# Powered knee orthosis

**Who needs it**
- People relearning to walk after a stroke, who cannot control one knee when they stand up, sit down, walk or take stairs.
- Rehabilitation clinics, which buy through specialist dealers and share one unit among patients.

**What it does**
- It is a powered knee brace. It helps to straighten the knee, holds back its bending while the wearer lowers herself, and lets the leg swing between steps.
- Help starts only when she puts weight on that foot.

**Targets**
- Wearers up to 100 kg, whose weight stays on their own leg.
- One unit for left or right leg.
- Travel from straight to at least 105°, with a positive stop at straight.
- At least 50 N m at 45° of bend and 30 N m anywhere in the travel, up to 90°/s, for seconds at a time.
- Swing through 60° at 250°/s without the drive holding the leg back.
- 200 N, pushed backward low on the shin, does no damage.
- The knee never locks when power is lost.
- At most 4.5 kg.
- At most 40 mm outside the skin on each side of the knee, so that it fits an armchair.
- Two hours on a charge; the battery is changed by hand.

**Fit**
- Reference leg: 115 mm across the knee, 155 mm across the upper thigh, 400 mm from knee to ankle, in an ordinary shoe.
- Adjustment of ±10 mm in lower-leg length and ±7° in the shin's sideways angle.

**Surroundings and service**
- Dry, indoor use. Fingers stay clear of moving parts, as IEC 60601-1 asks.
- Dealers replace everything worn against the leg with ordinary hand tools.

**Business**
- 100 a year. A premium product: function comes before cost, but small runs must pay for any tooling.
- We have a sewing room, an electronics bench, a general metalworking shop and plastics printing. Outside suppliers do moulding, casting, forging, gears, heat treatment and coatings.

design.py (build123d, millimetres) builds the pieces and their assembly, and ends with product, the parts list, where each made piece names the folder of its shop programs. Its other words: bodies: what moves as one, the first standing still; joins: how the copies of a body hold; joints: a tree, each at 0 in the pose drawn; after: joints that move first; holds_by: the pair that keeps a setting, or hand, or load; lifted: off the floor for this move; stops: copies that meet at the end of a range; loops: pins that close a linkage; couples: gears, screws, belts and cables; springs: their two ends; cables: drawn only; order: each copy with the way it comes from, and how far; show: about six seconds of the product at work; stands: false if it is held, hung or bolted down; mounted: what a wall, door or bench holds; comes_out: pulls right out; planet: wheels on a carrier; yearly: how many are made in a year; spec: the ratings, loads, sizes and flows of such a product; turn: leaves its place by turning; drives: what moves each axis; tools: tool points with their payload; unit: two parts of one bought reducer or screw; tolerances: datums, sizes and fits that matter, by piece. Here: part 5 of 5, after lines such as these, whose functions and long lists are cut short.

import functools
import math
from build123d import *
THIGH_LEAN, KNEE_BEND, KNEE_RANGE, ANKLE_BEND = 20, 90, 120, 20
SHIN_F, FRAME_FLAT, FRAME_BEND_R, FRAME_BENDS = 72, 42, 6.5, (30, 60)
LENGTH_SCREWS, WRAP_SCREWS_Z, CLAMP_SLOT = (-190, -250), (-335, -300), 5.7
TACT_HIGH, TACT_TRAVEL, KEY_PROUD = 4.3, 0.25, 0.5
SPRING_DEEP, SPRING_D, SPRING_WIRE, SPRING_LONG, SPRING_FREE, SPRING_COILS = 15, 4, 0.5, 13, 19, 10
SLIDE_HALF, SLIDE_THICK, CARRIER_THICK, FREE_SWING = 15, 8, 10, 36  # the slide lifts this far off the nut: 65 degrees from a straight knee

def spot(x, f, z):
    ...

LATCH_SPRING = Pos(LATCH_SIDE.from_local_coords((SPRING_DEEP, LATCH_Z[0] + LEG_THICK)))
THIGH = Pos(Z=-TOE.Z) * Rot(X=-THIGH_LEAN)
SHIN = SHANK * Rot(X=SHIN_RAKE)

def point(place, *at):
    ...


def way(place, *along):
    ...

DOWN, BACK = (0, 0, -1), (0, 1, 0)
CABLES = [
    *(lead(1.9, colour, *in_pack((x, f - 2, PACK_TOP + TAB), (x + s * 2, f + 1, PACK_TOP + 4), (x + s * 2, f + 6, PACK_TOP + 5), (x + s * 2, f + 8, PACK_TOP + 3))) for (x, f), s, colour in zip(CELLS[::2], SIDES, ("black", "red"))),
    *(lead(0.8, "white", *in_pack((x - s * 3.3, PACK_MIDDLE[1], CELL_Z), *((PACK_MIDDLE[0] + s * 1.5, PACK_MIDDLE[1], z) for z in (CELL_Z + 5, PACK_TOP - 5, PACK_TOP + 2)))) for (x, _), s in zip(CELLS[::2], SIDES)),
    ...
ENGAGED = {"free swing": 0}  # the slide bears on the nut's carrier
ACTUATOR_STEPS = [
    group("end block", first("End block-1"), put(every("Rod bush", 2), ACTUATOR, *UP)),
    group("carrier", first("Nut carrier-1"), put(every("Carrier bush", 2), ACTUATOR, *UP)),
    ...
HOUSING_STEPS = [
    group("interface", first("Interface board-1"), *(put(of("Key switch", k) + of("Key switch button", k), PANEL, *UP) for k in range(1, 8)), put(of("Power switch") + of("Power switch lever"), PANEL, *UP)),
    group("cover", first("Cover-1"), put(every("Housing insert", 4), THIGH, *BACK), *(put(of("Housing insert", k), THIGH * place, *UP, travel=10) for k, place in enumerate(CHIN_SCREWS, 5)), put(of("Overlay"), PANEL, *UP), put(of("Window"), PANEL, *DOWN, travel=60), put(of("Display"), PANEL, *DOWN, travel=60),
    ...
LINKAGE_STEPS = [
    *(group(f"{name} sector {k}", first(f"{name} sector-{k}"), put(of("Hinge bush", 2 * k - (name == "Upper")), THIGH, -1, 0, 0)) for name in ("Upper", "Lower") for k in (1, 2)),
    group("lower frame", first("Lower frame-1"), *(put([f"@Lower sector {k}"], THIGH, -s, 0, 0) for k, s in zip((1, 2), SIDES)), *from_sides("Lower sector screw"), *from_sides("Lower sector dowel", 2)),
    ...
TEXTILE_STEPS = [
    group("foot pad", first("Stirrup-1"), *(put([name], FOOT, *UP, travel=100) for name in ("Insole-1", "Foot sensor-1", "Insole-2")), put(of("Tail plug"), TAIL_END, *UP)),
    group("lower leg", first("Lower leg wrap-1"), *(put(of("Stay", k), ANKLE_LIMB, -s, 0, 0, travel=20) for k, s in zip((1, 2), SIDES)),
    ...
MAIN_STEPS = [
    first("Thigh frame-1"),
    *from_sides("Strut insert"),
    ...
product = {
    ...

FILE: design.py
    "springs": [{"copy": "Latch spring-1", "from": ["battery latch", point(THIGH * LATCH_SPRING)], "to": ["battery", point(THIGH * LATCH_SPRING, 0, 0, SPRING_LONG)]}],
    # Rails. Pack: four cells, 14.4 V, 15 A, with white balance leads, through its protection board, the XT30 pair and two AWG 16 wires to J1 (XT30, 15 A) and a 15 A fuse.
    #   VM, 14.4 V, 13 A at most: behind Q1, which the slide switch opens by the ribbon; that cuts both drives.
    #   Braking: the charger stops at 4.1 V a cell. Over 16.8 V, U13 and Q17 put the 2.2 ohm brake resistor across VM (J11, white wires, 7.6 A, 128 W),
    #   which passes the 50 to 60 J of a step into the left strut; D3 takes only spikes.
    #   +3V3, 2 A, from U4: controllers, FPGA, converter, sensors, display. +1V2, 0.6 A, from U5: the FPGA's core.
    #   Adapter, 19 V, 1 A: charging socket, red lead, J10, charger U12.
    # Front motor, 14.5 A rated and 19 A peak: gate driver U6, transistors Q3 to Q8 with their shunt, J2 (MR30, 15 A and 30 A peak), three AWG 16 wires; its encoder: FPGA, J4, grey lead.
    # Rear motor, the same: U7, Q9 to Q14, J3, three AWG 16 wires; its encoder: FPGA, J5, grey lead.
    # Load pin: converter U10, J8, black lead. Angle sensor: J6, black lead through the floor.
    # Foot sensor: flat tail, tail plug, black lead up the shin, M8 socket, grey lead, J7.
    # Keys, lamps, sounder and display: interface board, ribbon, J9.
    "cables": CABLES,
    # Both motors turn the one ball screw by belts of 64 : 16, either way; its nut works the knee on a lever of 19 to 34 mm.
    # Each gives 125 mNm x 4 x 2 pi / 3 mm x 0.86 = 900 N: 60 N m at the knee together, to lift the wearer or to lower her.
    # 11 A from the pack, 13 A when it is low, keep the 1800 N up to 60 mm/s, 100 degrees a second, and 700 N up to full speed.
    # That is 14400 rpm, or 180 mm/s: over 300 degrees a second at mid swing and 420 near straight, and 0.36 s out and back for a swing of 60 degrees.
    # The screw doesn't lock: past the 2400 N that the motors give at peak, the knee gives way. For the swing the nut runs ahead and leaves the slide free.
    # The motors work in stance only: over the pack's two hours, both together take about 14 W.
    "drives": [{"joint": "stroke", "by": [f"Motor-{k}", f"Motor shaft-{k}"], "rated": 900, "peak": 1200, "speed": 180} for k in (1, 2)],
    "tools": [{"on": "Rear shin plate-1", "at": point(SHIN * Pos(spot(0, SHIN_F, WRAP_SCREWS_Z[0]))), "payload_kg": 6}],  # the lower leg of a wearer of 100 kg
    "order": ACTUATOR_STEPS + HOUSING_STEPS + LINKAGE_STEPS + TEXTILE_STEPS + MAIN_STEPS,
    "show": [
        {"move": {"key 7": TACT_TRAVEL}, "seconds": 0.3},
        {"move": {"key 7": 0}, "seconds": 0.3},
        {"move": {"knee": -KNEE_BEND / 2, **ENGAGED}, "seconds": 1.4},
        {"move": {"knee": (KNEE_RANGE - KNEE_BEND) / 2, **ENGAGED}, "seconds": 1.8},
        {"move": {"knee": 0, **ENGAGED}, "seconds": 0.8},
        {"move": {"free swing": FREE_SWING, "stroke": 0}, "seconds": 0.7},
        {"move": {"free swing": 0, "stroke": 0}, "seconds": 0.7},
    ],
    "stands": False,
    "mounted": ["Thigh wrap-1"],  # on the wearer's thigh; her shin and shoe hold the other wraps
    "spec": {
        "grams": 3600, "volts": 14.4, "run_hours": 2,
        "loads": [{"on": "Rear shin plate-1", "newtons": 200, "way": way(SHIN, *BACK), "at": point(SHIN * Pos(spot(0, SHIN_F, WRAP_SCREWS_Z[0])))}],
    },
}
